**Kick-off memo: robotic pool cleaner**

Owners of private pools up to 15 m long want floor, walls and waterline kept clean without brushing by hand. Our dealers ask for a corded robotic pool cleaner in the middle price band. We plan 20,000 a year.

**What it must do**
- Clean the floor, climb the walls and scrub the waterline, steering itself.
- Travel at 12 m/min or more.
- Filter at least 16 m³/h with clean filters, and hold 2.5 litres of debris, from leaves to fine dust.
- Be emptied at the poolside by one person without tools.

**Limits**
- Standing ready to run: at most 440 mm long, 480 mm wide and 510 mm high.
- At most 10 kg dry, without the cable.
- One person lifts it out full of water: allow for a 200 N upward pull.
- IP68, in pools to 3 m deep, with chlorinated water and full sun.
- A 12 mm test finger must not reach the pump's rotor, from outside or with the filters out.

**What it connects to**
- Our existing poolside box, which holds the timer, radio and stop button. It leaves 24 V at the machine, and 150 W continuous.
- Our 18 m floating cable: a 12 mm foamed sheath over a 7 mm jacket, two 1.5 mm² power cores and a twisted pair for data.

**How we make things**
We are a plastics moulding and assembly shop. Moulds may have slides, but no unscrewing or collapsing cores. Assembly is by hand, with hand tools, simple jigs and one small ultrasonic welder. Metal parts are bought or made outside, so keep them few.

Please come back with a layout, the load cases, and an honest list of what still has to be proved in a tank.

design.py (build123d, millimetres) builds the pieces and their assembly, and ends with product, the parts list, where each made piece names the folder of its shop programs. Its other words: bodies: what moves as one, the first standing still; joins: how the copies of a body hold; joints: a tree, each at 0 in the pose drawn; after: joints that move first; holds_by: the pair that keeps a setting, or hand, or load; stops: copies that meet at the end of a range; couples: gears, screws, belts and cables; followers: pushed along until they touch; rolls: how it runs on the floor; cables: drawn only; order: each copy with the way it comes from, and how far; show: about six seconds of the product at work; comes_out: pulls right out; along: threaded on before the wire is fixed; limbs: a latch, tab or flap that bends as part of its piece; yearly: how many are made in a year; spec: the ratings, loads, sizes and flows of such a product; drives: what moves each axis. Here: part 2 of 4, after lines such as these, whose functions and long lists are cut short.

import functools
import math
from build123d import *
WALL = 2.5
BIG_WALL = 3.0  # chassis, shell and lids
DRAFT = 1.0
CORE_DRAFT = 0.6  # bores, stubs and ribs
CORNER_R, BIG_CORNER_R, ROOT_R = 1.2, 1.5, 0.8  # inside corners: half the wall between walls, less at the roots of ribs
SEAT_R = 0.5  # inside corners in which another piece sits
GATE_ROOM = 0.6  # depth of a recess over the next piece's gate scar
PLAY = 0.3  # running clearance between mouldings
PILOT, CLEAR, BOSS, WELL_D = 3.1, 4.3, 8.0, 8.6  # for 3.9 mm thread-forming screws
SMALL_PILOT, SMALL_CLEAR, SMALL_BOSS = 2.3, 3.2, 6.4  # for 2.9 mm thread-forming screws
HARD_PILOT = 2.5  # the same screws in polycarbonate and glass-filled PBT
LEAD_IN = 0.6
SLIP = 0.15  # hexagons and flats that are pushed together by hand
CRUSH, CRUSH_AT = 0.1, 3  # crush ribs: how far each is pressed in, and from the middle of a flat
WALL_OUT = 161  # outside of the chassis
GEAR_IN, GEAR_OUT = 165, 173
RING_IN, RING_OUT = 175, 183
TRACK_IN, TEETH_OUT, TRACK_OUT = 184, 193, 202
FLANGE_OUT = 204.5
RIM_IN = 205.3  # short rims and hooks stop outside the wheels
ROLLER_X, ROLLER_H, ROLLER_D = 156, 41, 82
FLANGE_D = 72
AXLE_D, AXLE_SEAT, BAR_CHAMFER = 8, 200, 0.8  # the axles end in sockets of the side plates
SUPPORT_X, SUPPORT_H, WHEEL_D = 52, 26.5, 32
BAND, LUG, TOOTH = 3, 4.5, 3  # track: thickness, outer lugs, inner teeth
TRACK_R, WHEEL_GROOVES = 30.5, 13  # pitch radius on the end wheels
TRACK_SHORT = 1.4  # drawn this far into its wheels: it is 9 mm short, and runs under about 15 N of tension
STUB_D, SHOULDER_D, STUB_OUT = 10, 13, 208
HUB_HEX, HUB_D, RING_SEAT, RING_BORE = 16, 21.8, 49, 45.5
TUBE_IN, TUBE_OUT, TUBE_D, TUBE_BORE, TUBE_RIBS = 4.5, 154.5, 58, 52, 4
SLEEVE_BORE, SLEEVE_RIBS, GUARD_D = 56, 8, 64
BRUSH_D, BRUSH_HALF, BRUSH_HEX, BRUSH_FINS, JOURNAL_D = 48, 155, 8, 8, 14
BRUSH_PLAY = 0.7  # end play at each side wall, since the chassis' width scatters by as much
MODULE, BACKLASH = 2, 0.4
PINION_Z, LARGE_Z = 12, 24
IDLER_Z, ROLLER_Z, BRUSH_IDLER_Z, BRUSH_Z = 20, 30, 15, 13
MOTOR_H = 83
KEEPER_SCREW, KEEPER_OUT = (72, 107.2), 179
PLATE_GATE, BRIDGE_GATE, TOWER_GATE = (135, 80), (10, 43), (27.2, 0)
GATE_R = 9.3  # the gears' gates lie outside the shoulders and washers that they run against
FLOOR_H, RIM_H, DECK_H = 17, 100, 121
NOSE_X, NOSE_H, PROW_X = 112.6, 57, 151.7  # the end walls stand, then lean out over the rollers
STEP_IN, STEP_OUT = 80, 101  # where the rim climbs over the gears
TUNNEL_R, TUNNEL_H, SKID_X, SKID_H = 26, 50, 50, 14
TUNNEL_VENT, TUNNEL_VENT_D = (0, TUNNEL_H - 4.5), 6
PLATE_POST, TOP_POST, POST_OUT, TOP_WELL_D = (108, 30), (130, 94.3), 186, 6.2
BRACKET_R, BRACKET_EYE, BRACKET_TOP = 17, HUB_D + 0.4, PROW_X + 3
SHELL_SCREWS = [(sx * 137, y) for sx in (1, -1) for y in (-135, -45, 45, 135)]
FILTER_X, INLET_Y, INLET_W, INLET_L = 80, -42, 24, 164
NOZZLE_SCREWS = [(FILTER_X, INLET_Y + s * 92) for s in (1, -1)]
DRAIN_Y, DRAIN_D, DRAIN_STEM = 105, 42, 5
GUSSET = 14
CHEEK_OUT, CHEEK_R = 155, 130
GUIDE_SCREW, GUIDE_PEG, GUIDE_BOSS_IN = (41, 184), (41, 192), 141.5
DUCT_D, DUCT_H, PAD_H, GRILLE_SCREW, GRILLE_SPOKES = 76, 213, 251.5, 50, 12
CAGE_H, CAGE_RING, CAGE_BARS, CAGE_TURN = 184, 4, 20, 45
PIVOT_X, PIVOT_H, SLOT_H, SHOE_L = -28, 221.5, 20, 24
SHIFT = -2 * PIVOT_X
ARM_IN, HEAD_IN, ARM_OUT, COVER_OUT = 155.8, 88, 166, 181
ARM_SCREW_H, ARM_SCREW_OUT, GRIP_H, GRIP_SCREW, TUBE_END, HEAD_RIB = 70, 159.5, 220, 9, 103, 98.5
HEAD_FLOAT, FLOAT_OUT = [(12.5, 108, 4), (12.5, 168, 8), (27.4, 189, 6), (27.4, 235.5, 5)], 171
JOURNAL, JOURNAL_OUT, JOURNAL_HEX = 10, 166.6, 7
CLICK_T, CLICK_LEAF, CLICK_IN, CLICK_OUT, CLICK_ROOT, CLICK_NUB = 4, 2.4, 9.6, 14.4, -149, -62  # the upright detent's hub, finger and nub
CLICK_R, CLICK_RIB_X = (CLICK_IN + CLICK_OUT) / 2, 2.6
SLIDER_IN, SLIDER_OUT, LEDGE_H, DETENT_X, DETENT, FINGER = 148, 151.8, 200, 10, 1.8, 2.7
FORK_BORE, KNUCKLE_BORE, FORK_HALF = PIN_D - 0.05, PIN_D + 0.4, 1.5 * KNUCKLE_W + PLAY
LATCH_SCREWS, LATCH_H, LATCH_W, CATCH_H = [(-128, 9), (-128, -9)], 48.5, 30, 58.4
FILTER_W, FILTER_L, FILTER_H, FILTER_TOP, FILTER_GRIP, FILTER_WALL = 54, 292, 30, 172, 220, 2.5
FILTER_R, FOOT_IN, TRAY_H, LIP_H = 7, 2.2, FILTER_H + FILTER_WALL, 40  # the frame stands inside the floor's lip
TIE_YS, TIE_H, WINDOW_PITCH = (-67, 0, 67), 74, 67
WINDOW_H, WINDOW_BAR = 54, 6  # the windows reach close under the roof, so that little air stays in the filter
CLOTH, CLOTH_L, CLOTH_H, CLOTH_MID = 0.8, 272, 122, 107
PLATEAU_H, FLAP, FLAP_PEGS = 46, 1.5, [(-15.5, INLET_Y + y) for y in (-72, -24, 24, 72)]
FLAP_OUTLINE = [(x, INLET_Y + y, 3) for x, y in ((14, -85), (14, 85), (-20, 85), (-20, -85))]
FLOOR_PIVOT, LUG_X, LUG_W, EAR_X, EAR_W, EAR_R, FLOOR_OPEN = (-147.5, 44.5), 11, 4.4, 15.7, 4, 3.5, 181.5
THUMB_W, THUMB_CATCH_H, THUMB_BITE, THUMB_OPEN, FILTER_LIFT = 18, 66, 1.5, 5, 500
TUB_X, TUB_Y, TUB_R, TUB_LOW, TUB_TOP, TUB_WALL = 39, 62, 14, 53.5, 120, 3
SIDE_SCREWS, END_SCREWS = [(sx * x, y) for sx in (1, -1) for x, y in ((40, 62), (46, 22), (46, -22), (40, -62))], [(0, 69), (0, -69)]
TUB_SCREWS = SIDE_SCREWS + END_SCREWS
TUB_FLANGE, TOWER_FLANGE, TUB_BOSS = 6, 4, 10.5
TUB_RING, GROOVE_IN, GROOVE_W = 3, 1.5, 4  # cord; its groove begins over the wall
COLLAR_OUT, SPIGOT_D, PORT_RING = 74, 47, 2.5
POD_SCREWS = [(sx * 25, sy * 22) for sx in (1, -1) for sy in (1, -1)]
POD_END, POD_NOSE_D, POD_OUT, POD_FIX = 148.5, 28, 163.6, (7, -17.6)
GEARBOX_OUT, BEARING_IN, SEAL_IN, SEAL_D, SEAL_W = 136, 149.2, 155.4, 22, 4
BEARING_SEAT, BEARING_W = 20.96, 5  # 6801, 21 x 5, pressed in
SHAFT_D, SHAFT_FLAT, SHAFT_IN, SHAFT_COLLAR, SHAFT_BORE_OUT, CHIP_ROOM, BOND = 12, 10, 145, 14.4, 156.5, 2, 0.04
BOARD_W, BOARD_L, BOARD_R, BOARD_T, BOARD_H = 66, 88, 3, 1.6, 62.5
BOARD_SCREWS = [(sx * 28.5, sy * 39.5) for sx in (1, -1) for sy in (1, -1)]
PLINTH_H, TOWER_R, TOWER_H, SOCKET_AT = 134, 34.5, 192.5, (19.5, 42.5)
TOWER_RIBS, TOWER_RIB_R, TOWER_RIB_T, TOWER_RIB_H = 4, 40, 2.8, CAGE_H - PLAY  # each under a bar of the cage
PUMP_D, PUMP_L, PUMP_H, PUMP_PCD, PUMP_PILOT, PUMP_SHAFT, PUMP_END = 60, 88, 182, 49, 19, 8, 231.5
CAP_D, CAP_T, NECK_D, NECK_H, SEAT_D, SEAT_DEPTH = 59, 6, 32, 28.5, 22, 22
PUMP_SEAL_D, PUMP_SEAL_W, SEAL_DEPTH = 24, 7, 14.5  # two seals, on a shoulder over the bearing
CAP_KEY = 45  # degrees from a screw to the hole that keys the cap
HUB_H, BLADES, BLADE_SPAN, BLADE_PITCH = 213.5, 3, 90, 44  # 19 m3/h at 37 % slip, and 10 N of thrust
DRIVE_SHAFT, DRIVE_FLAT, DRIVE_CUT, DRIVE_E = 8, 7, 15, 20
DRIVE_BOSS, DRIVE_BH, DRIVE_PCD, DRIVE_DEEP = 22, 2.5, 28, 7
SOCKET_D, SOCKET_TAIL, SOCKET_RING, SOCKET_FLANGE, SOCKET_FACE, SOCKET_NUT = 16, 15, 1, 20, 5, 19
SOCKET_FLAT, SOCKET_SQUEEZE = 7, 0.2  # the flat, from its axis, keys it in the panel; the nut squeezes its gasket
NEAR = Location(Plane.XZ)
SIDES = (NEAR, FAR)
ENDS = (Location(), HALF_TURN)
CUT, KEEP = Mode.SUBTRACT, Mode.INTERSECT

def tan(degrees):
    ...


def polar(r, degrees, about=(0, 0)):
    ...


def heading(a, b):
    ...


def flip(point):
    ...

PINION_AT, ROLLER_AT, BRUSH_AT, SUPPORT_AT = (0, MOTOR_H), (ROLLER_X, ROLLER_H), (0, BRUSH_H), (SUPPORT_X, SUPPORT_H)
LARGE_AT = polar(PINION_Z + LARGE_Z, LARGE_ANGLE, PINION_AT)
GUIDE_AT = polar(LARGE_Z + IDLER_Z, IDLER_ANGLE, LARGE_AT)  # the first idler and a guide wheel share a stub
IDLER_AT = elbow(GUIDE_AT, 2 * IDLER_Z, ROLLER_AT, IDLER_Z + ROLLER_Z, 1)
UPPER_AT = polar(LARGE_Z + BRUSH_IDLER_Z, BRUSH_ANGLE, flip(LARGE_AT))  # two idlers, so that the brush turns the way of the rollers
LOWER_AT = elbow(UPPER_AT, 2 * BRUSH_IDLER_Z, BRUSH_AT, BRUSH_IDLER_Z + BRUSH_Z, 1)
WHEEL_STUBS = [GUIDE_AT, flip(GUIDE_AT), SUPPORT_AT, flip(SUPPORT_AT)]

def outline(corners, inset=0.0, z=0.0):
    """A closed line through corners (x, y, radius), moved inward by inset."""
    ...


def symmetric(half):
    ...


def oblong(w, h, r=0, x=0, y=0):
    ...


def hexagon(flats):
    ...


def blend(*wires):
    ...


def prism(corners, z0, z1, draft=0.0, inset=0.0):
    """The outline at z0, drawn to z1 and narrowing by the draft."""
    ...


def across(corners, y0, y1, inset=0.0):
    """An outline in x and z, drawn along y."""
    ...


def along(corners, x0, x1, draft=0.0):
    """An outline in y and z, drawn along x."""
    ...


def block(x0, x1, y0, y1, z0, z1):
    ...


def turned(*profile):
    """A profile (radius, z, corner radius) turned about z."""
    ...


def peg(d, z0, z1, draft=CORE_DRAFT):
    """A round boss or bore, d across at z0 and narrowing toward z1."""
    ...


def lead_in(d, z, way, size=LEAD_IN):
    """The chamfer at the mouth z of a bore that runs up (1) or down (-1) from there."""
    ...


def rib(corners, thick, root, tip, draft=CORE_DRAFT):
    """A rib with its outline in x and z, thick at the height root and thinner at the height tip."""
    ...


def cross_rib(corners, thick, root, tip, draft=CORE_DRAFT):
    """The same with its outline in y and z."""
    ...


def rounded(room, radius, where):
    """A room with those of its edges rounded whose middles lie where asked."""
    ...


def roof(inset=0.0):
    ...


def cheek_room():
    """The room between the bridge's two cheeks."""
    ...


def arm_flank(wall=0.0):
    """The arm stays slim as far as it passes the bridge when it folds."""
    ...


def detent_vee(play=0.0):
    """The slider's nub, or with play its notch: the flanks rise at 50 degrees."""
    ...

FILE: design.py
def make_slot_guide():
    """A tray behind the handle's slot: it guides the slider, has the detent's notches, and shuts out the water."""
    back, front, face = SLIDER_IN - PLAY, SLIDER_OUT + 1, NEAR.inverse()
    with BuildPart() as guide:
        add(prism(symmetric([(48.2, LEDGE_H - 3.7, 2), (48.2, 255)]), front, back - 2, DRAFT))
        add(rounded(prism(symmetric([(46.3, LEDGE_H), (46.3, 260)]), front, back, CORE_DRAFT), PLAY, lambda p: p.Z < back + 0.1), mode=CUT)
        with Locations(*[(DETENT_X + k * SHIFT / 2, LEDGE_H) for k in (-1, 0, 1)]):
            add(prism(detent_vee(0.15), front, back, CORE_DRAFT), mode=CUT)
        with Locations(GUIDE_SCREW, flip(GUIDE_SCREW)):  # screwed from outside, under the side cover
            add(prism(oblong(12, 20, 4, y=4), back + 1.2, front))
            add(peg(BOSS, front, GUIDE_BOSS_IN))
            fillet(guide.edges(Select.NEW).filter_by(GeomType.CIRCLE).filter_by_position(Axis.Z, back, back + 2), ROOT_R)
            add(peg(PILOT + 0.1, GUIDE_BOSS_IN, front), mode=CUT)
        add(face * (roof(WALL + 0.15) & cheek_room()), mode=KEEP)
        with Locations(GUIDE_PEG, flip(GUIDE_PEG)):
            add(turned((0, SLIDER_OUT), (1.5, SLIDER_OUT), (1.5, CHEEK_OUT - 0.8), (1, CHEEK_OUT - 0.3), (0, CHEEK_OUT - 0.3)))
    return guide.part


def make_handle_slider():
    """About its pivot. The finger along its lower edge is the detent: about 10 N moves it out of a notch."""
    low = LEDGE_H + 0.15 - PIVOT_H
    slit = low + 0.5 + FINGER
    with BuildPart() as slider:
        add(prism(symmetric([(18, low, 1), (18, 5, 5), (8, 13, 6)]), SLIDER_IN, SLIDER_OUT))
        add(prism([(-13, low - 1), (14.4, low - 1), (14.4, slit + 2.8), (-13, slit + 2.8, 1.2), (-13, slit, 1.2), (13, slit), (13, low + 0.5), (-13, low + 0.5)], 145, 155), mode=CUT)
        with Locations((DETENT_X, low)):
            add(prism(detent_vee(), SLIDER_IN, SLIDER_OUT))
        add(prism(oblong(SHOE_L, SLOT_H - PLAY, 9.8), SLIDER_OUT, ARM_IN, CORE_DRAFT))
        add(prism(oblong(18.6, 14.6, 7.2), SLIDER_IN - 1, ARM_IN - WALL, DRAFT), mode=CUT)
        add(peg(JOURNAL + 0.1, ARM_IN - 1, JOURNAL_OUT))
        add(CLICK_TURN * prism(hexagon(JOURNAL_HEX), JOURNAL_OUT, JOURNAL_OUT + CLICK_T - PLAY, CORE_DRAFT))
        add(peg(PILOT + 0.1, JOURNAL_OUT + CLICK_T, ARM_IN), mode=CUT)
    return slider.part


CLICK_TURN = Rot(0, 0, -90 - CLICK_NUB)


def make_pivot_detent():
    """Keyed on the slider. Its curved finger lifts over two ribs of the arm: it holds the handle upright with 0.13 N m, and is free at all other angles."""
    nub = [(-2.4, JOURNAL_OUT + 0.2), (0, JOURNAL_OUT - 2.2, 1), (2.4, JOURNAL_OUT + 0.2)]
    with BuildPart() as detent:
        with BuildSketch(Plane.XY.offset(JOURNAL_OUT)):
            Circle(CLICK_OUT)
            Circle(CLICK_IN, mode=CUT)
            Polygon((0, 0), *(polar(25, a) for a in (CLICK_ROOT - 10, -90, CLICK_NUB + 13)), align=None, mode=KEEP)
        extrude(amount=CLICK_LEAF)
        with BuildSketch(Plane.XY.offset(JOURNAL_OUT)):
            Circle(CLICK_OUT)
            Polygon((0, 0), polar(25, CLICK_ROOT - 40), polar(25, CLICK_ROOT - 2), align=None, mode=KEEP)
            Circle(7)
        extrude(amount=CLICK_T)
        add(Rot(0, 0, CLICK_NUB) * along(nub, CLICK_R - 1.6, CLICK_R + 1.6))
        add(prism(hexagon(JOURNAL_HEX + 0.05), JOURNAL_OUT, JOURNAL_OUT + CLICK_T), mode=CUT)
    return detent.part


def make_handle_float():
    """Shut in the head and the upper arm, between the ribs, the screw wells and the cover."""
    with BuildPart() as foam:
        add(prism(symmetric(HEAD_FLOAT), FLOAT_OUT, HEAD_RIB, DRAFT))
        add(arm_flank(WALL + 0.1), mode=KEEP)
    return foam.part


LATCH_TOP = [(-121, LATCH_H), (-138.6, LATCH_H, 2.5), (-141.2, 39.8, 1), (-144.2, 39.8, 1), (-145.1, 68, 0.6), (-146.6, 68, 0.6), (-146.8, CATCH_H), (-149, CATCH_H)]
LATCH_UNDER = [(-149, CATCH_H - 0.8), (-146.5, 53), (-145.7, 38.2, 2.6), (-139.9, 38.2, 2.4), (-137.4, LATCH_H - WALL, 1), (-121, LATCH_H - WALL)]


def make_lid_latch():
    """In the lid's frame: a thumb presses the sprung leg back from under the bridge's edge."""
    with BuildPart() as latch:
        add(across(LATCH_TOP + LATCH_UNDER, -20, 20) & prism(oblong(50, LATCH_W, x=-135), 37, 70, CORE_DRAFT))
        with Locations(*LATCH_SCREWS):
            add(peg(SMALL_CLEAR, 44, 50, 0), mode=CUT)
    return latch.part


# Chassis

def chassis_profile(top=0.0):
    return symmetric([(NOSE_X - 1, FLOOR_H, 6), (NOSE_X, NOSE_H, 20), (PROW_X + top * 0.98, RIM_H + top), *([] if top else [(STEP_OUT, RIM_H), (STEP_IN, DECK_H)])])


def tunnel(inset=0.0):
    return across(symmetric([(TUNNEL_R + 0.8, 5), (TUNNEL_R - 0.4, TUNNEL_H, TUNNEL_R - 0.6)]), -170, 170, inset)


def stub(shoulder_out, end, hole):
    """A hollow axle on the chassis' side. All stubs share one taper, so that any wheel runs on any of them."""
    radius = lambda z: STUB_D / 2 - (z - GEAR_IN) * tan(0.5)
    floor = WALL_OUT - (1 if hole < 4 else 0)
    root = [(SHOULDER_D / 2 + 1, WALL_OUT - 2), (SHOULDER_D / 2 + 1, WALL_OUT), (SHOULDER_D / 2 - 0.05, WALL_OUT, ROOT_R)]
    return turned((0, WALL_OUT - 2), *root, (SHOULDER_D / 2 - 0.15, shoulder_out), (radius(shoulder_out), shoulder_out), (radius(end), end, 0.5), (hole / 2, end), (hole / 2 - (end - floor) * tan(0.55), floor), (0, floor))


def side_fittings(brush_side):
    """Stubs, posts and bosses on the outside of one side wall."""
    ends = (lambda at: at, flip) if brush_side else (lambda at: at,)
    boss = lambda d, out: peg(d, WALL_OUT - 1, out) - peg(PILOT + 0.1, out, max(out - 14, WALL_OUT - 1))
    parts = [Pos(*GUIDE_AT) * stub(GEAR_IN - PLAY, STUB_OUT, 5.6)]
    parts += [Pos(*at) * stub(GEAR_OUT + 0.2, STUB_OUT, 5.6) for at in WHEEL_STUBS[1:]]
    parts += [Pos(*at) * stub(GEAR_IN - PLAY, GEAR_OUT + PLAY, PILOT + 0.1) for at in ((IDLER_AT, UPPER_AT, LOWER_AT) if brush_side else (IDLER_AT,))]
    parts += [Pos(*end(LARGE_AT)) * stub(GEAR_IN - PLAY, GEAR_OUT + WALL, 5.6) for end in ends]
    parts += [Pos(*end(KEEPER_SCREW)) * boss(BOSS, GEAR_OUT + PLAY) for end in ends]
    parts += [Pos(*at) * (peg(8.8, WALL_OUT - 1, POST_OUT) - peg(PILOT + 0.1, POST_OUT, WALL_OUT - 1)) for at in (PLATE_POST, flip(PLATE_POST))]
    parts += [Pos(*at) * (peg(7, WALL_OUT - 1, POST_OUT) - peg(SMALL_PILOT + 0.15, POST_OUT, WALL_OUT + 2)) for at in (TOP_POST, flip(TOP_POST))]
    parts += [] if brush_side else [Pos(*flip(LARGE_AT)) * stub(GEAR_IN - PLAY, GEAR_IN + 1, 5.6)]
    return parts + [Pos(*BRUSH_AT) * peg(JOURNAL_D + 6, WALL_OUT - 2.4, GEAR_IN - BRUSH_PLAY)]


def chassis_room(inset=BIG_WALL):
    return across(chassis_profile(30), -170, 170, inset) & prism(oblong(500, 2 * WALL_OUT), FLOOR_H, 125, -0.5, inset)


def bracket():
    """The side wall runs on round a roller's hub: it sets the last gear's distance, and carries the wheel while the side plate is off."""
    low = ROLLER_H - BRACKET_R
    plate = [(NOSE_X - 2, low + 2), (NOSE_X - 1.3, NOSE_H + 0.5), (PROW_X - 1.5, RIM_H), (BRACKET_TOP, RIM_H), (ROLLER_X + BRACKET_R + 0.5, ROLLER_H + 6, 20), (ROLLER_X + BRACKET_R, low, BRACKET_R - 3)]
    return across(plate, 150, WALL_OUT) & along([(WALL_OUT, RIM_H), (WALL_OUT - BIG_WALL - 0.7, RIM_H), (WALL_OUT - BIG_WALL, low), (WALL_OUT, low)], 0, 200)


def make_chassis():
    fin = [(NOSE_X - 1.5, 33), (NOSE_X - 1.3, NOSE_H + 0.5), (PROW_X - 1.5, RIM_H), (BRACKET_TOP, RIM_H), (ROLLER_X + 11.5, 48, 20), (ROLLER_X + 11, 33, 3)]
    rest = [(49, FLOOR_H + 1), (NOSE_X - 6, FLOOR_H + 1), (NOSE_X - 1.8, FLOOR_H + 5), (NOSE_X - 1, 52), (FILTER_X + 30, 52), (FILTER_X + 27.4, 42), (FILTER_X + 27.25, FILTER_H), (FILTER_X - 27.25, FILTER_H), (FILTER_X - 27.4, 42), (FILTER_X - 29, 46), (49.6, 46)]
    guide = [(FILTER_L / 2 + 0.15, FLOOR_H + 1), (WALL_OUT - 2, FLOOR_H + 1), (WALL_OUT - 2, 62), (FILTER_L / 2 + 0.4, 42)]
    gusset = lambda top: [(WALL_OUT - 2, FLOOR_H + 1), (WALL_OUT - 2, top), (WALL_OUT - 2 - GUSSET, top, 6), (WALL_OUT - 4 - GUSSET, FLOOR_H + 1)]
    behind_stubs = [(LARGE_AT[0], 90, DECK_H - 2), (LARGE_AT[0], -90, DECK_H - 2), (IDLER_AT[0], -90, RIM_H - 1)]  # gussets behind the stubs of the large gears and the last idlers
    skid = symmetric([(140, FLOOR_H + 1), (132, SKID_H)])
    with BuildPart() as chassis:
        add(across(chassis_profile(), -WALL_OUT, WALL_OUT))
        add(rounded(chassis_room() - tunnel(-BIG_WALL), BIG_CORNER_R, lambda p: p.Z < DECK_H), mode=CUT)
        add(rounded(tunnel() & prism(oblong(80, 2 * WALL_OUT - 4.8), 10, 60, 0.5), CORNER_R, lambda p: p.Z > 11 and abs(p.Y) > 150), mode=CUT)
        add([end * web for end in ENDS for web in (rib(fin, 4, RIM_H, 32), bracket(), bracket().mirror(Plane.XZ))])  # the fin carries the middle of an axle
        fillet(chassis.edges(Select.NEW).filter_by(lambda e: e.bounding_box().size.Z > 5 and abs(e.center().Y) < WALL_OUT - 1), BIG_CORNER_R)
        add([end * Pos(SKID_X, 0) * cross_rib(skid, 3.2, FLOOR_H + 1, SKID_H, DRAFT) for end in ENDS])  # lips that keep the suction at the floor
        fillet(chassis.edges(Select.NEW), ROOT_R)
        add([end * (Pos(x, 0) * Rot(0, 0, a) * rib(gusset(top), 3.2, FLOOR_H, DECK_H, 0.5) & chassis_room(1)) for end in ENDS for x, a, top in behind_stubs])
        fillet(chassis.edges(Select.NEW).filter_by(lambda e: abs(e.center().X) < FILTER_X), ROOT_R)
        add([Pos(*at) * peg(BOSS - 0.4, RIM_H, 70, -CORE_DRAFT) & chassis_room(1) for at in SHELL_SCREWS])
        with Locations(*SHELL_SCREWS):
            add(peg(PILOT + 0.1, RIM_H, RIM_H - 12), mode=CUT)
        for end in ENDS:
            add(end * across(oblong(AXLE_D + 0.2, 24, AXLE_D / 2, ROLLER_X, ROLLER_H + AXLE_D / 2 - 12), -3, 3), mode=CUT)
            add([end * Pos(0, y) * rib(rest, 1.9, FLOOR_H, 53) for y in (-141, 66, 141)])  # the filter stands on these
            add([end * Pos(FILTER_X + x, 0) * Rot(0, 0, a) * rib(guide, 2, FLOOR_H, 63) for x, a in ((14, 90), (-14, 90), (0, -90))])
            add(end * prism(oblong(INLET_W + 1.4, INLET_L + 1.4, 4, FILTER_X, INLET_Y), 10, 22), mode=CUT)
            add([end * Pos(*at) * peg(BOSS, FLOOR_H + 1, FILTER_H - 0.5) for at in NOZZLE_SCREWS])
            add([end * Pos(*at) * peg(PILOT, FLOOR_H, FILTER_H - 1.8, 0) for at in NOZZLE_SCREWS], mode=CUT)
            drain = end * Pos(FILTER_X, DRAIN_Y)
            add([drain * peg(DRAIN_STEM, 10, 22, 0), *(drain * Pos(*polar(11.5, a)) * peg(9.5, 10, 22, 0) for a in range(0, 360, 60))], mode=CUT)
        for side in SIDES:
            add([side * part for part in side_fittings(side is NEAR)])
            add(side * prism(oblong(POD_NOSE_D + PLAY, 80, POD_NOSE_D / 2, y=MOTOR_H + 40 - (POD_NOSE_D + PLAY) / 2), 150, 170), mode=CUT)  # the block drops into this notch
            add(side * Pos(POD_FIX[0], MOTOR_H + POD_FIX[1]) * peg(SMALL_CLEAR, 150, 170, 0), mode=CUT)
            add(side * Pos(*BRUSH_AT) * peg(JOURNAL_D + PLAY, 157.5, 170, 0), mode=CUT)
            add(side * Pos(*TUNNEL_VENT) * peg(TUNNEL_VENT_D, 157.5, 170, 0), mode=CUT)  # the air over the brush leaves here
            for at in (ROLLER_AT, flip(ROLLER_AT)):
                add([side * Pos(*at) * eye for eye in (peg(BRACKET_EYE, 157, 170, 0), lead_in(BRACKET_EYE, WALL_OUT, -1))], mode=CUT)
    return chassis.part


def make_pod_bearer():
    """Hangs on the two large gears' stubs, carries the pod's nose at its true distance and shuts the notch."""
    face, guard = WALL_OUT + WALL, LARGE_Z + 1.2 * MODULE + 0.6
    plate = symmetric([(14, MOTOR_H - 24, 6), (26, MOTOR_H - 8, 10), (45, MOTOR_H + 3, 6), (45, MOTOR_H + 19, 6), (27, DECK_H - 0.3, 3)])
    with BuildPart() as bearer:
        add(prism(plate, WALL_OUT, face))
        add(prism(oblong(46, 18.5, y=DECK_H - 10.5), face - 1, GEAR_OUT - 1, DRAFT))  # guard between the gears
        with Locations(LARGE_AT, flip(LARGE_AT)):
            add(peg(2 * guard, face, GEAR_OUT, -DRAFT), mode=CUT)
        with Locations(PINION_AT):
            add(peg(2 * 18.6, face, GEAR_OUT, -DRAFT), mode=CUT)
        well = prism(oblong(46, 18.5, y=DECK_H - 10.5), face, GEAR_OUT, -DRAFT, 1.8)
        add(well - [Pos(*at) * peg(2 * (r + 1.6), face - 1, GEAR_OUT + 1, DRAFT) for at, r in ((LARGE_AT, guard), (flip(LARGE_AT), guard), (PINION_AT, 18.6))], mode=CUT)
        with Locations(LARGE_AT, flip(LARGE_AT)):
            add([peg(SHOULDER_D + 0.15, 150, face, 0), lead_in(SHOULDER_D + 0.15, WALL_OUT, 1, ROOT_R)], mode=CUT)
        with Locations(PINION_AT):
            add([peg(POD_NOSE_D, 150, face, 0), Pos(*POD_FIX) * peg(SMALL_CLEAR, 150, face, 0)], mode=CUT)
    return bearer.part


def make_gear_keeper(hand=1):
    """A dished link over a large gear."""
    link = [(hand * x, y, r) for x, y, r in ((21, 113.5, 13), (21, 80, 13), (52, 89, 20), (80, 101, 6), (80, 113.5, 6))]
    with BuildPart() as keeper:
        add(prism(link, GEAR_OUT + PLAY, KEEPER_OUT, 2))
        add(prism(link, KEEPER_OUT + 0.1, GEAR_OUT + WALL, 8, 1.8), mode=CUT)
        with Locations((hand * LARGE_AT[0], LARGE_AT[1])):
            add(peg(STUB_D, 170, 180, 0), mode=CUT)
        with Locations((hand * KEEPER_SCREW[0], KEEPER_SCREW[1])):
            add(peg(CLEAR, 170, 180, 0), mode=CUT)
    return keeper.part


def make_gear_keeper_left():
    return make_gear_keeper(-1)


def make_intake_nozzle():
    with BuildPart() as nozzle:
        add(prism(oblong(INLET_W + 0.8, INLET_L + 0.8, 4), FLOOR_H - 1, PLATEAU_H - FILTER_WALL - 0.1, DRAFT))
        add(prism(oblong(INLET_W + 10, INLET_L + 32, 12), FLOOR_H - WALL, FLOOR_H))
        fillet(nozzle.edges(Select.NEW), PLAY)
        add(prism(oblong(INLET_W + 2, INLET_L + 2, 4.6), FLOOR_H - 1, FLOOR_H - 7, DRAFT))  # lips, close to the floor
        fillet(nozzle.edges(Select.NEW), CORNER_R)
        add(prism(oblong(INLET_W - 2.8, INLET_L - 2.8, 2.2), FLOOR_H - 8, PLATEAU_H, DRAFT), mode=CUT)
        with Locations(*[(0, y - INLET_Y) for x, y in NOZZLE_SCREWS]):
            add(peg(CLEAR, 10, 20, 0), mode=CUT)
    return nozzle.part


def make_drain_flap():
    """The pump sucks it shut; out of the water it sags and lets the body drain."""
    with BuildPart() as flap:
        add(turned((0, -2), (5, -2), (DRAIN_D / 2, -1), (DRAIN_D / 2, 0), (DRAIN_STEM / 2, 0), (DRAIN_STEM / 2, BIG_WALL), (DRAIN_STEM / 2 + 0.7, BIG_WALL), (DRAIN_STEM / 2 + 0.7, BIG_WALL + 0.6), (1.2, 8), (0, 8)))
    return flap.part


# Gears and wheels

def gear_face(teeth):
    """Involute teeth at 20 degrees, the first one on +x."""
    pitch = teeth * MODULE / 2
    base, tip, root = pitch * math.cos(math.radians(20)), pitch + 0.9 * MODULE, pitch - 1.2 * MODULE
    involute = lambda r: math.tan(a := math.acos(min(base / r, 1))) - a
    half = lambda r: math.degrees((math.pi * MODULE - BACKLASH) / (4 * pitch) + involute(pitch) - involute(r))
    start, step, edges = max(base, root), 360 / teeth, []
    flank = [start, (start + tip) / 2, tip]
    for k in range(teeth):
        at = lambda r, s: polar(r, k * step + s * half(r))
        edges += [Edge.make_three_point_arc(*(at(r, s) for r in flank)) for s in (-1, 1)]
        edges += [Edge.make_line(at(tip, -1), at(tip, 1)), Edge.make_line(at(root, 1), polar(root, (k + 1) * step - half(root)))]
        edges += [Edge.make_line(at(root, s), at(start, s)) for s in (-1, 1) if start > root]
    return Face(Wire(edges))


def spur_gear(teeth, hub_d, bore):
    """A moulded gear with its web in the middle."""
    rim = teeth * MODULE / 2 - 1.2 * MODULE - 2
    with BuildPart() as gear:
        extrude(Pos(0, 0, GEAR_IN) * gear_face(teeth), GEAR_OUT - GEAR_IN, (0, 0, 1))
        for face, way in ((GEAR_IN, 1), (GEAR_OUT, -1)) if hub_d else ():
            add(turned((hub_d / 2, face), (rim, face), (rim - 0.3, face + way * 2.6, ROOT_R), (hub_d / 2 + 0.3, face + way * 2.6, ROOT_R)), mode=CUT)
        add(bore, mode=CUT)
    return gear.part


def free_gear(teeth):
    """It turns on a stub. A short spoke on the hub carries the gate."""
    middle = (GEAR_IN + GEAR_OUT) / 2
    with BuildPart() as gear:
        add(spur_gear(teeth, 15, [peg(STUB_D + PLAY, GEAR_IN, GEAR_OUT, 0.5), lead_in(STUB_D + PLAY, GEAR_IN, 1)]))
        add([prism(oblong(5.4, 2.6, 1, x=GATE_R), middle, face, DRAFT) for face in (GEAR_IN, GEAR_OUT)])
    return gear.part


def make_pinion():
    bore = peg(SHAFT_D + SLIP, GEAR_IN, GEAR_OUT, 0) - block(SHAFT_FLAT - SHAFT_D / 2 + SLIP / 2, 9, -9, 9, 160, 180)
    coring = prism(oblong(1.8, 5, 0.8, x=6.8), GEAR_IN, GEAR_OUT - 2, CORE_DRAFT)  # evens the wall behind the flat
    return spur_gear(PINION_Z, 0, [bore, coring])


def make_large_gear():
    return free_gear(LARGE_Z)


def make_idler_gear():
    return free_gear(IDLER_Z)


def make_brush_idler():
    return free_gear(BRUSH_IDLER_Z)


def hub_hexagon(play=0.0, deeper=0.0):
    return prism(hexagon(HUB_HEX + play), RING_IN, TUBE_OUT - 10 - deeper, 0.5)


def make_roller_gear():
    """Its hub passes through the chassis' bracket to the roller's bush. Crush ribs take up the hexagon's play, so the drive reverses without a knock."""
    low, high = TUBE_OUT + 2, RING_IN - 0.4
    flat = lambda z: HUB_HEX / 2 - (RING_IN - z) * tan(0.5) - CRUSH
    with BuildPart() as gear:
        add(spur_gear(ROLLER_Z, HUB_D + 0.6, hub_hexagon(SLIP)))
        add(turned((0, low), (HUB_D / 2 - 0.1, low, LEAD_IN), (HUB_D / 2, GEAR_IN), (HUB_D / 2, high), (0, high)))
        add(hub_hexagon(SLIP), mode=CUT)
        with PolarLocations(0, 6, 30), Locations((0, CRUSH_AT), (0, -CRUSH_AT)):
            add(across([(flat(low), low), (flat(low) + 0.6, low), (flat(high) + 0.6, high), (flat(high) + 0.3, high), (flat(high - 2), high - 2)], -0.5, 0.5))
    return gear.part


def make_ring_keeper():
    """Takes the gear's place on the rollers that the track turns, and keeps the climbing ring on its seat."""
    with BuildPart() as keeper:
        add(peg(GUARD_D, RING_IN - 2.4, RING_IN - 0.4, 0))
        add(turned((0, TUBE_OUT + 2), (HUB_D / 2 - 0.1, TUBE_OUT + 2, LEAD_IN), (HUB_D / 2 + 0.08, RING_IN - 1), (0, RING_IN - 1)))
        fillet(keeper.edges(Select.NEW), CORNER_R)
        add(hub_hexagon(SLIP), mode=CUT)
    return keeper.part


def make_brush_gear():
    return spur_gear(BRUSH_Z, 12.6, prism(hexagon(BRUSH_HEX + SLIP), GEAR_IN, GEAR_OUT))


def make_track_wheel():
    """Support and guide wheel: it rolls on the plain outer strip of the track."""
    r, inner, outer = WHEEL_D / 2, GEAR_OUT + 0.5, RIM_IN - 0.1
    bore = lambda z: (STUB_D + PLAY) / 2 - (z - GEAR_IN) * tan(0.5)
    with BuildPart() as wheel:
        add(turned((bore(inner), inner), (6.9, inner), (7.2, TRACK_OUT - WALL, CORNER_R), (r - 2.3, TRACK_OUT - WALL, CORNER_R), (r - 2.1, TEETH_OUT + 0.6), (r - 0.08, TEETH_OUT + 0.6), (r, TRACK_OUT, 0.8),
                   (7, TRACK_OUT, CORNER_R), (6.8, outer), (bore(outer), outer)))
    return wheel.part


def make_end_wheel():
    drum_r, seat_r, web = TRACK_R - BAND / 2, RING_SEAT / 2, RING_IN - 0.3
    groove = [(drum_r + 1, -3.5), (drum_r + 1, 3.5), (drum_r - TOOTH - 0.4, 2.1, 0.6), (drum_r - TOOTH - 0.4, -2.1, 0.6)]
    with BuildPart() as wheel:
        add(turned((0, web), (seat_r - 0.1, web), (seat_r, RING_OUT), (drum_r - 0.2, RING_OUT), (drum_r, TRACK_OUT + 0.4, SEAT_R), (FLANGE_D / 2, TRACK_OUT + 0.7), (FLANGE_D / 2, FLANGE_OUT, 0.8),
                   (drum_r - 2.3, FLANGE_OUT), (drum_r - 2.5, TEETH_OUT + 3, CORNER_R), (22.6, TEETH_OUT + 3), (22.2, web + WALL, CORNER_R), (7.2, web + WALL, CORNER_R),
                   (6.8, AXLE_SEAT - PLAY), (0, AXLE_SEAT - PLAY)))
        add(hub_hexagon())
        with PolarLocations(0, WHEEL_GROOVES):
            add(prism(groove, RING_OUT - 0.01, TEETH_OUT + 0.6, CORE_DRAFT), mode=CUT)
        with PolarLocations(24, WHEEL_GROOVES, 180 / WHEEL_GROOVES):
            add(prism(oblong(3.4, 1.8), RING_OUT, web + 1, DRAFT))  # ribs bite into the climbing ring
            add(peg(4.6, TEETH_OUT + 4, RING_OUT + WALL), mode=CUT)  # the teeth are cored
        add(peg(AXLE_D + PLAY, AXLE_SEAT, TUBE_OUT - 11, -0.55), mode=CUT)
    return wheel.part


def make_climbing_ring():
    with BuildPart() as ring:
        with BuildSketch(Plane.XY.offset(RING_IN)):
            Circle(ROLLER_D / 2)
            Circle(RING_BORE / 2, mode=CUT)  # stretched over its seat
        extrude(amount=RING_OUT - RING_IN)
    return ring.part


@functools.cache
def track_path():
    """The pitch line as steps (centre, radius, from, to) round the wheels, anticlockwise; angles point outward."""
    small = (WHEEL_D + BAND) / 2
    wheels = [(ROLLER_AT, TRACK_R), (GUIDE_AT, small), (flip(GUIDE_AT), small), (flip(ROLLER_AT), TRACK_R), (flip(SUPPORT_AT), small), (SUPPORT_AT, small)]
    leave = [heading(a, b) - math.degrees(math.acos((ra - rb) / math.dist(a, b))) for (a, ra), (b, rb) in zip(wheels, wheels[1:] + wheels[:1])]
    return [(c, r, leave[k - 1], leave[k - 1] + (leave[k] - leave[k - 1]) % 360) for k, (c, r) in enumerate(wheels)]


def track_line(out=0.0):
    path, edges, out = track_path(), [], out - TRACK_SHORT
    for (c, r, a, b), (c2, r2, a2, _) in zip(path, path[1:] + path[:1]):
        edges += [Edge.make_three_point_arc(*(polar(r + out, t, c) for t in (a, (a + b) / 2, b))), Edge.make_line(polar(r + out, b, c), polar(r2 + out, a2, c2))]
    return Wire(edges)


@functools.cache
def lug_places():
    """(point, outward angle) of each lug, evenly spaced along the pitch line."""
    path, length = track_path(), track_line(TRACK_SHORT).length
    count = round(length / (2 * math.pi * TRACK_R / WHEEL_GROOVES))
    places, run = [], 2.5
    for (c, r, a, b), (c2, r2, a2, _) in zip(path, path[1:] + path[:1]):
        arc, straight = r * math.radians(b - a), math.dist(polar(r, b, c), polar(r2, a2, c2))
        while run < arc + straight:
            angle = min(a + math.degrees(run / r), b)
            places.append((polar(max(run - arc, 0), angle + 90, polar(r, angle, c)), angle))
            run += length / count
        run -= arc + straight
    return places


def make_track():
    """Moulded short, and stretched over its wheels."""
    lug = [(0, -3.2), (BAND / 2 + LUG, -2.2, 1.2), (BAND / 2 + LUG, 2.2, 1.2), (0, 3.2)]
    tooth = [(0, 3.1), (-BAND / 2 - TOOTH, 1.6, 0.6), (-BAND / 2 - TOOTH, -1.6, 0.6), (0, -3.1)]
    with BuildPart() as track:
        extrude(Pos(0, 0, TRACK_IN) * Face(track_line(BAND / 2), [track_line(-BAND / 2)]), TRACK_OUT - TRACK_IN, (0, 0, 1))
        with Locations(*[Pos(*polar(-TRACK_SHORT, angle, at)) * Rot(0, 0, angle) for at, angle in lug_places()]):
            add(prism(lug, TRACK_IN, TRACK_OUT))
            add(prism(tooth, TRACK_IN, TEETH_OUT))
    return track.part


TUBE_HALF = (TUBE_OUT - TUBE_IN) / 2


def make_roller_tube():
    end_r, end_bore = TUBE_D / 2 - TUBE_HALF * tan(0.5), TUBE_BORE / 2 + TUBE_HALF * tan(0.5)
    key = [(TUBE_BORE / 2 - 3.6, 0), (end_bore - 3, TUBE_HALF), (end_bore + 0.6, TUBE_HALF), (end_bore + 0.6, 0)]
    with BuildPart() as tube:
        add(turned((TUBE_BORE / 2, 0), (TUBE_D / 2, 0), (end_r, TUBE_HALF), (end_bore + SEAT_R, TUBE_HALF), (end_bore, TUBE_HALF - SEAT_R)))
        with PolarLocations(0, TUBE_RIBS):
            add(rib(key, 3, 0, TUBE_HALF, 0.5))
        with PolarLocations(0, SLEEVE_RIBS, 180 / SLEEVE_RIBS):  # these bite into the sleeve
            add(rib([(end_r - 1, 0), (TUBE_D / 2 + 1.5, 0), (end_r + 1.5, TUBE_HALF), (end_r - 1, TUBE_HALF)], 2.8, 0, TUBE_HALF, 0.5))
        mirror(about=Plane.XY)
    return tube.part

def make_roller_bush():
    """Drawn at the tube's outer end: the tube's ribs key it, it is welded in, and the end wheel's hexagon turns it."""
    plug = TUBE_BORE / 2 + TUBE_HALF * tan(0.5)
    face, socket = TUBE_OUT + 2, TUBE_OUT - 10
    with BuildPart() as bush:
        add(turned((0, face), (GUARD_D / 2, face), (GUARD_D / 2, TUBE_OUT), (plug, TUBE_OUT, SEAT_R), (plug - 12 * tan(CORE_DRAFT), TUBE_OUT - 12, 0.6), (plug - 2.1, TUBE_OUT - 12), (plug - 2.3, TUBE_OUT - 0.4, CORNER_R),
                   (11.3, TUBE_OUT - 0.4, CORNER_R), (11.1, socket - WALL), (6.7, socket - WALL, CORNER_R), (6.6, socket - 8), (0, socket - 8)))
        with PolarLocations(plug - 1, TUBE_RIBS):
            add(prism(oblong(6, 2.2), TUBE_OUT - 12, TUBE_OUT - 0.01, CORE_DRAFT), mode=CUT)
        with PolarLocations(18, TUBE_RIBS, 45):  # the tube floods, so that no air stays in it
            add(peg(9, TUBE_OUT - 1, face, 0), mode=CUT)
        add(hub_hexagon(SLIP, GATE_ROOM) - peg(11.4, socket - 1, socket, DRAFT), mode=CUT)  # the wheel's hub bears on a ring, clear of its gate
        add([peg(AXLE_D + PLAY, socket - 8, socket, 0), lead_in(AXLE_D + PLAY, socket, -1), lead_in(AXLE_D + PLAY, socket - 8, 1)], mode=CUT)
    return bush.part


def make_foam_sleeve():
    with BuildPart() as sleeve:
        with BuildSketch(Plane.XY.offset(-TUBE_HALF)):
            Circle(ROLLER_D / 2)
            Circle(SLEEVE_BORE / 2, mode=CUT)  # stretched over the tube
        extrude(amount=2 * TUBE_HALF)
    return sleeve.part


AXLE_TAP, AXLE_DRILL = 10, 14


def tapped_hole(d, core, tap, drill):
    """A tapped hole from z = 0 down: the thread at its major diameter, the drill's point below."""
    return turned((0, 0), (d / 2, 0), (d / 2, -tap), (core / 2, -tap), (core / 2, -drill), (0, -drill - core / 2 * tan(31)))


def make_roller_axle():
    with BuildPart() as axle:
        Cylinder(AXLE_D / 2, 2 * RIM_IN)
        chamfer(axle.edges().filter_by(GeomType.CIRCLE), BAR_CHAMFER)
        with Locations(Pos(0, 0, RIM_IN), Pos(0, 0, -RIM_IN) * Rot(180, 0, 0)):
            add(tapped_hole(4, 3.3, AXLE_TAP, AXLE_DRILL), mode=CUT)
    return axle.part


def brush_section():
    with BuildSketch() as section:
        Circle(6.6)
        with PolarLocations(0, BRUSH_FINS, 180 / BRUSH_FINS - 90 - BRUSH_TURN):  # long and thin, so that about 3 N bends one
            add(Face(outline([(6, -0.7), (BRUSH_D / 2, -0.5, 0.45), (BRUSH_D / 2, 0.5, 0.45), (6, 0.7)])))
        add(Face(outline(hexagon(BRUSH_HEX + SLIP))), mode=CUT)
    return section.sketch


def make_brush():
    with BuildPart() as brush:
        extrude(brush_section(), BRUSH_HALF, (0, 0, 1), both=True)
    return brush.part


BRUSH_ENDS = [Pos(0, 0, GEAR_OUT), Pos(0, 0, -GEAR_IN) * Rot(180, 0, 0)]


def make_brush_shaft():
    with BuildPart() as shaft:
        with BuildSketch(Plane.XY.offset(-GEAR_IN)):
            RegularPolygon(BRUSH_HEX / 2, 6, major_radius=False)
        extrude(amount=GEAR_IN + GEAR_OUT)
        end = BRUSH_HEX / 2 - BAR_CHAMFER
        add(turned((0, -GEAR_IN), (end, -GEAR_IN), (end + 3, 3 - GEAR_IN), (end + 3, GEAR_OUT - 3), (end, GEAR_OUT), (0, GEAR_OUT)), mode=KEEP)
        with Locations(*BRUSH_ENDS):
            add(tapped_hole(4, 3.3, AXLE_TAP, AXLE_DRILL), mode=CUT)
    return shaft.part


def make_brush_journal():
    with BuildPart() as journal:
        add(peg(JOURNAL_D + 7, BRUSH_HALF, BRUSH_HALF + WALL, 0))
        add(peg(JOURNAL_D, BRUSH_HALF, GEAR_IN, 0))
        add(prism(hexagon(BRUSH_HEX + 0.25), BRUSH_HALF, GEAR_IN, 0.5), mode=CUT)
        add([lead_in(BRUSH_HEX + 1.2, BRUSH_HALF, 1), lead_in(BRUSH_HEX + 1.2, GEAR_IN, -1)], mode=CUT)
    return journal.part


# Filters

def filter_body(inset=0.0, radius=FILTER_R):
    return prism(oblong(FILTER_W, FILTER_L, radius), TRAY_H - bool(inset), FILTER_TOP - inset, DRAFT, FOOT_IN + inset - bool(inset) * tan(DRAFT))


def filter_room():
    return rounded(filter_body(FILTER_WALL, FILTER_R + 2), CORNER_R, lambda p: p.Z > FILTER_TOP - FILTER_WALL - 1)


def floor_pin(d, x0, x1):
    return Pos(0, *FLOOR_PIVOT) * Rot(0, 90, 0) * peg(d, x0, x1, 0)


def make_filter_frame():
    """The floor's lip holds the feet of its walls against the pressure inside, and three arches tie them above."""
    end, (y, z) = FILTER_L / 2 - FOOT_IN, FLOOR_PIVOT
    tie = symmetric([(25, FILTER_TOP - 1), (25, TIE_H), (17, TIE_H), (14, TIE_H + 36, 10)])
    lug = [(1 - end, TRAY_H), (-end - 0.5, TRAY_H), (y - EAR_R, z - 1, 4), (y - EAR_R + 0.1, z + EAR_R, 3), (1 - end, z + EAR_R)]
    tip = end + 0.45 + THUMB_BITE
    barb = [(end - 1.5, THUMB_CATCH_H), (tip, THUMB_CATCH_H), (tip, THUMB_CATCH_H - 0.8), (end - 1.5, THUMB_CATCH_H - 7)]
    with BuildPart() as frame:
        add(filter_body())
        add(filter_room(), mode=CUT)
        add([Pos(0, at) * rib(tie, 2.9, FILTER_TOP, TIE_H - 1, 0.5) & filter_body(1) for at in TIE_YS])
        fillet(frame.edges(Select.NEW).filter_by(lambda e: e.center().Z > TIE_H + 1), SEAT_R)
        add(cross_rib(symmetric([(68, FILTER_TOP - 1), (52, FILTER_GRIP, 8)]), 3.4, FILTER_TOP - 1, FILTER_GRIP + 1))  # grip: under the shut lid it can rise 1 mm
        fillet(frame.edges(Select.NEW), CORNER_R)
        add(along(oblong(88, 30, 8, y=FILTER_TOP + 19), -5, 5), mode=CUT)
        add([along(oblong(WINDOW_PITCH - 10, WINDOW_H, 3, k * WINDOW_PITCH, CLOTH_MID + s * (WINDOW_H + WINDOW_BAR) / 2), -30, 30) for k in (-1.5, -0.5, 0.5, 1.5) for s in (1, -1)], mode=CUT)
        with Locations((LUG_X, 0), (-LUG_X, 0)):
            add(cross_rib(lug, LUG_W, TRAY_H - 1, z + EAR_R + 1))
        add(floor_pin(KNUCKLE_BORE, -20, 20), mode=CUT)
        add(along(barb, -4.5, 4.5))
    return frame.part


def cloth_outline():
    """Slit from its upper edge for the frame's arches."""
    top, low, half = CLOTH_H / 2, TIE_H - 1 - CLOTH_MID, CLOTH_L / 2
    slits = [(x, y + s * 1.6, 1) for y in TIE_YS for x, s in ((top, -1), (low, -1), (low, 1), (top, 1))]
    return [(top, -half, 3), *slits, (top, half, 3), (-top, half, 3), (-top, -half, 3)]


def make_filter_cloth():
    with BuildPart() as cloth:
        extrude(Face(outline(cloth_outline())), CLOTH, (0, 0, 1))
    return cloth.part


def plateau(inset=0.0):
    return prism(oblong(41, INLET_L + 16, 5, y=INLET_Y), FILTER_H - bool(inset), PLATEAU_H - inset, DRAFT, inset)


def make_filter_floor():
    """A tray on a hinge, with a thumb latch at its other end. Its collar slides 8 mm over the nozzle. The flap is buttoned over four mushroom pegs."""
    mouth, under, head = oblong(INLET_W + 0.4, INLET_L + 0.6, 3.8, y=INLET_Y), PLATEAU_H - FILTER_WALL, PLATEAU_H + FLAP
    plan, lip, (y, z), catch = oblong(FILTER_W, FILTER_L, FILTER_R), FILTER_L / 2 - FOOT_IN + SLIP, FLOOR_PIVOT, THUMB_CATCH_H + 0.1
    ear = [(-lip - 0.3, FILTER_H), (y - EAR_R - 0.2, FILTER_H), (y - EAR_R, z + EAR_R, 3.2), (-lip - 0.5, z + EAR_R, 3.2)]
    latch = [(lip, FILTER_H), (lip + 2.6, FILTER_H), (lip + 2.3, catch + 3), (lip + 7, catch + 10), (lip + 7, catch + 12.5, 0.8), (lip + 5.4, catch + 12.5, 0.8), (lip + 0.4, catch + 4.5)]
    with BuildPart() as floor:
        add(prism(plan, FILTER_H, LIP_H, DRAFT))
        add(prism(plan, TRAY_H, LIP_H + 1, -1.5, FOOT_IN - SLIP), mode=CUT)
        with Locations((LUG_X, 0), (-LUG_X, 0)):
            add(prism(oblong(LUG_W + 2 * PLAY, 8, y=y + 1), TRAY_H, LIP_H + 1, -CORE_DRAFT), mode=CUT)
        with Locations((EAR_X, 0), (-EAR_X, 0)):
            add(cross_rib(ear, EAR_W + 0.2, FILTER_H - 1, z + EAR_R + 1, 0.5))
        add(floor_pin(FORK_BORE, -20, 20), mode=CUT)
        add(cross_rib(latch, THUMB_W, FILTER_H - 1, catch + 13))
        add(block(-5, 5, lip - 1, lip + 4, catch - 7, catch), mode=CUT)
        add(plateau())
        fillet(floor.edges(Select.NEW).filter_by_position(Axis.Z, TRAY_H - 0.1, TRAY_H + 0.1), ROOT_R)
        add(rounded(plateau(FILTER_WALL), CORNER_R, lambda p: p.Z > under - 0.1), mode=CUT)
        add(prism(mouth, under + 0.5, under - 8, DRAFT, -2))
        fillet(floor.edges(Select.NEW), ROOT_R)
        add(blend(outline(mouth, 0, under), outline(mouth, -0.12, under - 6.5), outline(mouth, -1, under - 8)), mode=CUT)
        add(prism(oblong(INLET_W - 4, INLET_L - 4, 2, y=INLET_Y), 40, 50), mode=CUT)
        with Locations(*FLAP_PEGS):
            add(turned((0, PLATEAU_H - 1), (1.55, PLATEAU_H - 1), (1.55, head), (2.3, head), (2.3, head + 0.6), (1, head + 2), (0, head + 2)))
    return floor.part


def make_inlet_flap():
    with BuildPart() as flap:
        with BuildSketch(Plane.XY.offset(PLATEAU_H)):
            add(Face(outline(FLAP_OUTLINE)))
            with Locations(*FLAP_PEGS):
                Circle(1.5, mode=CUT)
        extrude(amount=FLAP)
    return flap.part


# Motor block

def tub_outline():
    return oblong(2 * TUB_X, 2 * TUB_Y, TUB_R)


def tub_ear(at, d, z0, z1, draft=0.0):
    """A lug from the flange's rim out round a screw."""
    x, y = at
    foot = (max(TUB_R - TUB_X, min(x, TUB_X - TUB_R)), max(TUB_R - TUB_Y, min(y, TUB_Y - TUB_R)))
    reach = math.dist(foot, at) - TUB_R + 2
    return Pos(*at) * Rot(0, 0, heading(foot, at)) * prism([(-reach, -d / 2), (d / 2, -d / 2, d / 2 - 0.1), (d / 2, d / 2, d / 2 - 0.1), (-reach, d / 2)], z0, z1, draft)


def tub_flange(z0, z1):
    return prism(tub_outline(), z0, z1, CORE_DRAFT, -5.5) + [tub_ear(at, 9, z0, z0 + math.copysign(TOWER_FLANGE, z1 - z0), CORE_DRAFT) for at in TUB_SCREWS]


def tub_room():
    return rounded(prism(tub_outline(), TUB_TOP + 1, TUB_LOW + TUB_WALL, CORE_DRAFT, TUB_WALL), BIG_CORNER_R, lambda p: p.Z < TUB_LOW + TUB_WALL + 1)


def make_motor_housing():
    with BuildPart() as tub:
        add(prism(tub_outline(), TUB_TOP, TUB_LOW, CORE_DRAFT))
        add(tub_flange(TUB_TOP, TUB_TOP - TUB_FLANGE))
        fillet(tub.edges(Select.NEW).filter_by_position(Axis.Z, TUB_TOP - TUB_FLANGE - 0.1, TUB_TOP - TUB_FLANGE + 0.1), BIG_CORNER_R)
        for at in SIDE_SCREWS:  # a rib ties each boss to the wall
            add([Pos(*at) * peg(SMALL_BOSS, TUB_TOP - 1, TUB_TOP - TUB_BOSS), tub_ear(at, 2.4, TUB_TOP - 1, TUB_TOP - TUB_BOSS + 0.2, CORE_DRAFT)])
        add([tub_ear(at, SMALL_BOSS + 0.2, TUB_TOP - 1, TUB_TOP - TUB_FLANGE, CORE_DRAFT) for at in END_SCREWS])
        for side in SIDES:  # a collar and four bosses for each pod
            port = side * Pos(*PINION_AT)
            add(port * peg(SPIGOT_D + 9, TUB_Y - 2, COLLAR_OUT))
            add([port * Pos(*at) * peg(SMALL_BOSS + 0.4, TUB_Y - 2.5, COLLAR_OUT) for at in POD_SCREWS])
            add([port * Rot(0, 0, heading((0, 0), at)) * prism(oblong(5, 2, x=29), TUB_Y - 2, COLLAR_OUT, CORE_DRAFT) for at in POD_SCREWS])
            add([port * Pos(*at) * peg(HARD_PILOT, COLLAR_OUT, TUB_Y) for at in POD_SCREWS], mode=CUT)
            seat = SPIGOT_D / 2 + 0.8 * PORT_RING
            add(port * turned((0, 55), (19.2, 55), (19.2, TUB_Y), (SPIGOT_D / 2 + 0.1, TUB_Y), (SPIGOT_D / 2 + 0.2, COLLAR_OUT - 3.6), (seat, COLLAR_OUT - 3.6), (seat, COLLAR_OUT - 0.5), (seat + 0.3, COLLAR_OUT), (0, COLLAR_OUT)), mode=CUT)
        add(tub_room(), mode=CUT)
        add(prism(tub_outline(), TUB_TOP - 0.77 * TUB_RING, TUB_TOP, 0, GROOVE_IN - GROOVE_W) - prism(tub_outline(), 100, 130, 0, GROOVE_IN), mode=CUT)  # O-ring groove
        with Locations(*TUB_SCREWS):
            add(peg(HARD_PILOT, TUB_TOP, TUB_TOP - TUB_BOSS + 1.5), mode=CUT)
        with Locations(*BOARD_SCREWS):
            add(peg(SMALL_BOSS, TUB_LOW + 1, BOARD_H))
            add(peg(HARD_PILOT, BOARD_H, TUB_LOW + 1.8), mode=CUT)
    return tub.part


def tower_room():
    plinth, neck = prism(tub_outline(), TUB_TOP - 4, PLINTH_H - WALL, DRAFT, TUB_WALL + 2), peg(2 * TOWER_R - 6, TUB_TOP, PUMP_H + CAP_T)
    return [rounded(plinth, CORNER_R, lambda p: p.Z > PLINTH_H - WALL - 1), rounded(neck, ROOT_R, lambda p: p.Z > PUMP_H)]


def make_pump_tower():
    seat = [(TOWER_R - 2, PLINTH_H - 1), (TOWER_R - 2, TOWER_RIB_H), (TOWER_RIB_R, TOWER_RIB_H), (TOWER_RIB_R + 1, PLINTH_H - 1)]
    with BuildPart() as tower:
        add(tub_flange(TUB_TOP, TUB_TOP + TOWER_FLANGE))
        add(prism(tub_outline(), TUB_TOP, PLINTH_H, DRAFT, TUB_WALL - 1))
        fillet(tower.edges(Select.NEW), BIG_CORNER_R)
        add(prism(tub_outline(), TUB_TOP + 1, TUB_TOP - 3, DRAFT, TUB_WALL + 0.15))  # pilot
        add(turned((0, TUB_TOP), (TOWER_R, TUB_TOP), (TOWER_R - 0.75, TOWER_H - 1.5, 4), (26, TOWER_H - 1.5), (24.5, TOWER_H), (0, TOWER_H)))
        fillet(tower.edges(Select.NEW), BIG_CORNER_R)
        with PolarLocations(0, TOWER_RIBS, CAGE_TURN):  # the cage bears on these ribs, so that they carry the bridge's roof against the suction
            add(rib(seat, TOWER_RIB_T, PLINTH_H - 1, CAGE_H, 0.5))
        fillet(tower.edges(Select.NEW).filter_by(lambda e: e.bounding_box().size.Z > 20), ROOT_R)
        add(Pos(*TOWER_GATE) * peg(5, TOWER_H - 2, TOWER_H, 10))  # a pad for the gate, outside the nut's corners
        add(tower_room(), mode=CUT)
        add([peg(NECK_D + 0.4, 180, 200, 0), peg(38.8, PUMP_H, PUMP_H + CAP_T + 0.78 * PORT_RING, 0)], mode=CUT)
        with Locations(polar(PUMP_PCD / 2, CAP_KEY)):  # takes the motor's torque from the cap
            add(peg(4.3, PUMP_H + CAP_T + 1, PUMP_H + 2, DRAFT))
        with Locations(SOCKET_AT):  # a 19 mm box spanner has room round the nut, and the flat holds the socket against it
            add(peg(SOCKET_D + 0.2, 128, 140, 0) - block(SOCKET_FLAT + 0.1, 10, -10, 10, 120, 150), mode=CUT)
        with Locations(*TUB_SCREWS):
            add(peg(SMALL_CLEAR, TUB_TOP, TUB_TOP + TOWER_FLANGE, 0), mode=CUT)
    return tower.part


def cradle_radius(z):
    return 20.2 + (GEARBOX_OUT + WALL - z) * tan(0.5)


def make_drive_pod(stock=0.0):
    """About the motor's axis. The bearing goes in from the open end, two seals with grease between them from the nose; stock is left in the bearing's seat to be bored."""
    mouth, flange, r, seat = TUB_Y + PLAY, COLLAR_OUT + 3, SPIGOT_D / 2, BEARING_SEAT / 2 - stock
    with BuildPart() as pod:
        add(turned((cradle_radius(mouth) + 0.15, mouth), (r - 0.5, mouth), (r - 0.08, mouth + 1), (r, COLLAR_OUT, CORNER_R), (r + 2, COLLAR_OUT), (r + 2, flange), (r, flange, CORNER_R),
                   (r - 0.7, POD_END + WALL, 3), (POD_NOSE_D / 2, POD_END + WALL, CORNER_R), (POD_NOSE_D / 2 - 0.12, POD_OUT, 0.5),
                   (SEAL_D / 2 + 0.3, POD_OUT), (SEAL_D / 2 - 0.03, POD_OUT - 0.6), (SEAL_D / 2 - 0.03, SEAL_IN), (9.3, SEAL_IN), (9.3, BEARING_IN + BEARING_W), (seat, BEARING_IN + BEARING_W), (seat, POD_END + 0.5 + stock), (BEARING_SEAT / 2 + 0.5, POD_END),
                   (cradle_radius(POD_END) + 0.15, POD_END, CORNER_R)))
        add(prism(oblong(61, 56, 5.5), COLLAR_OUT, flange) - peg(2 * r - 2, 70, 80, 0))
        with Locations(*POD_SCREWS):
            add(peg(SMALL_CLEAR, 70, 80, 0), mode=CUT)
        with PolarLocations(19.2, 4):  # stops for the cradle
            add(prism(oblong(3.4, 2), POD_END + 1, GEARBOX_OUT + WALL, CORE_DRAFT))
        with PolarLocations(r - 1, 2):  # notches for its keys
            add(prism(oblong(6, 8.3), mouth - 1, mouth + 4, CORE_DRAFT), mode=CUT)
        with Locations(POD_FIX):
            add(peg(SMALL_BOSS + 0.4, POD_END + 1, WALL_OUT - 2.8))
            add(peg(HARD_PILOT, WALL_OUT, POD_END + 1.6), mode=CUT)
    return pod.part


def make_motor_cradle():
    mouth, face = TUB_Y + 0.2, GEARBOX_OUT + WALL
    with BuildPart() as cradle:
        add(turned((cradle_radius(mouth) - 2, mouth), (cradle_radius(mouth), mouth), (cradle_radius(face), face, 0.6), (DRIVE_BOSS / 2 + 0.1, face), (DRIVE_BOSS / 2 + 0.1, GEARBOX_OUT), (cradle_radius(GEARBOX_OUT) - 2, GEARBOX_OUT)))
        with PolarLocations(21.5, 2):
            add(prism(oblong(3.2, 8), mouth, mouth + 3))
        with PolarLocations(DRIVE_PCD / 2, 4, 45):
            add(peg(SMALL_CLEAR, 130, 140, 0), mode=CUT)
    return cradle.part


SHAFT_TAP, SHAFT_DRILL, COLLAR_END = 8, 10.5, BEARING_IN
D_PILOT_X = (DRIVE_FLAT - DRIVE_SHAFT) / 2


def d_bore():
    """Takes the gear motor's shaft and its flat."""
    with BuildSketch() as section:
        Circle((DRIVE_SHAFT + BOND) / 2)
        with Locations((DRIVE_FLAT + BOND / 2, 0)):
            Rectangle(DRIVE_SHAFT, 2 * DRIVE_SHAFT, mode=CUT)
    return section.sketch


def make_output_shaft():
    """Its collar stops on the bearing. The motor's shaft finds its own depth in the D bore, where retaining compound fills the play."""
    r, collar, chips = SHAFT_D / 2, SHAFT_COLLAR / 2, SHAFT_BORE_OUT + CHIP_ROOM
    with BuildPart() as shaft:
        add(turned((0, SHAFT_IN), (collar - 0.5, SHAFT_IN), (collar, SHAFT_IN + 0.5), (collar, COLLAR_END), (r, COLLAR_END), (r, GEAR_OUT - 0.8), (r - 0.5, GEAR_OUT), (0, GEAR_OUT)))
        extrude(Pos(0, 0, SHAFT_IN) * d_bore(), SHAFT_BORE_OUT - SHAFT_IN, (0, 0, 1), mode=CUT)
        with Locations((D_PILOT_X, 0)):  # drilled before the D is broached
            add(turned((0, SHAFT_IN), (DRIVE_FLAT / 2, SHAFT_IN), (DRIVE_FLAT / 2, chips), (0, chips + DRIVE_FLAT / 2 * tan(20))), mode=CUT)
        add(block(SHAFT_FLAT - r, 9, -9, 9, GEAR_IN, 180), mode=CUT)
        with Locations((0, 0, GEAR_OUT)):
            add(tapped_hole(4, 3.3, SHAFT_TAP, SHAFT_DRILL), mode=CUT)
    return shaft.part


RELIEF_D, RELIEF = 29.8, (3.5, 6.5)


def make_pump_cap():
    """Screwed on the pump motor; its neck holds the upper bearing and two seals with grease between them, and gives the motor's heat to the water. Thread M32 x 1.5."""
    r, top = NECK_D / 2, NECK_H
    with BuildPart() as cap:
        add(turned((PUMP_PILOT / 2 + 0.02, 0), (CAP_D / 2, 0), (CAP_D / 2, CAP_T), (r, CAP_T), (r, CAP_T + RELIEF[0]), (RELIEF_D / 2, CAP_T + RELIEF[0]), (RELIEF_D / 2, CAP_T + RELIEF[1]), (r, CAP_T + RELIEF[1]), (r, top - 1), (r - 1, top),
                   (PUMP_SEAL_D / 2 + 0.3, top), (PUMP_SEAL_D / 2, top - 0.8), (PUMP_SEAL_D / 2, top - SEAL_DEPTH), (SEAT_D / 2 + 0.3, top - SEAL_DEPTH), (SEAT_D / 2, top - SEAL_DEPTH - 0.3),
                   (SEAT_D / 2, top - SEAT_DEPTH), (PUMP_PILOT / 2 + 0.02, top - SEAT_DEPTH)))
        with Locations((0, 0, CAP_T)), PolarLocations(PUMP_PCD / 2, 4):
            CounterSinkHole(4.5 / 2, 9.2 / 2, counter_sink_angle=90)
        with Locations(polar(PUMP_PCD / 2, CAP_KEY)):
            add(peg(4.5, 0, CAP_T, 0), mode=CUT)
    return cap.part


def blade_section(angle, low, high, r0=6.5, r1=DUCT_D / 2 - 1):
    """A radial section between two heights over the blade's helix, which is left-handed, so that the drag tightens the screw."""
    z = HUB_H + 3 + BLADE_PITCH * angle / 360
    return Rot(0, 0, -angle) * NEAR * outline([(r0, z + low), (r1, z + low), (r1, z + high), (r0, z + high)])
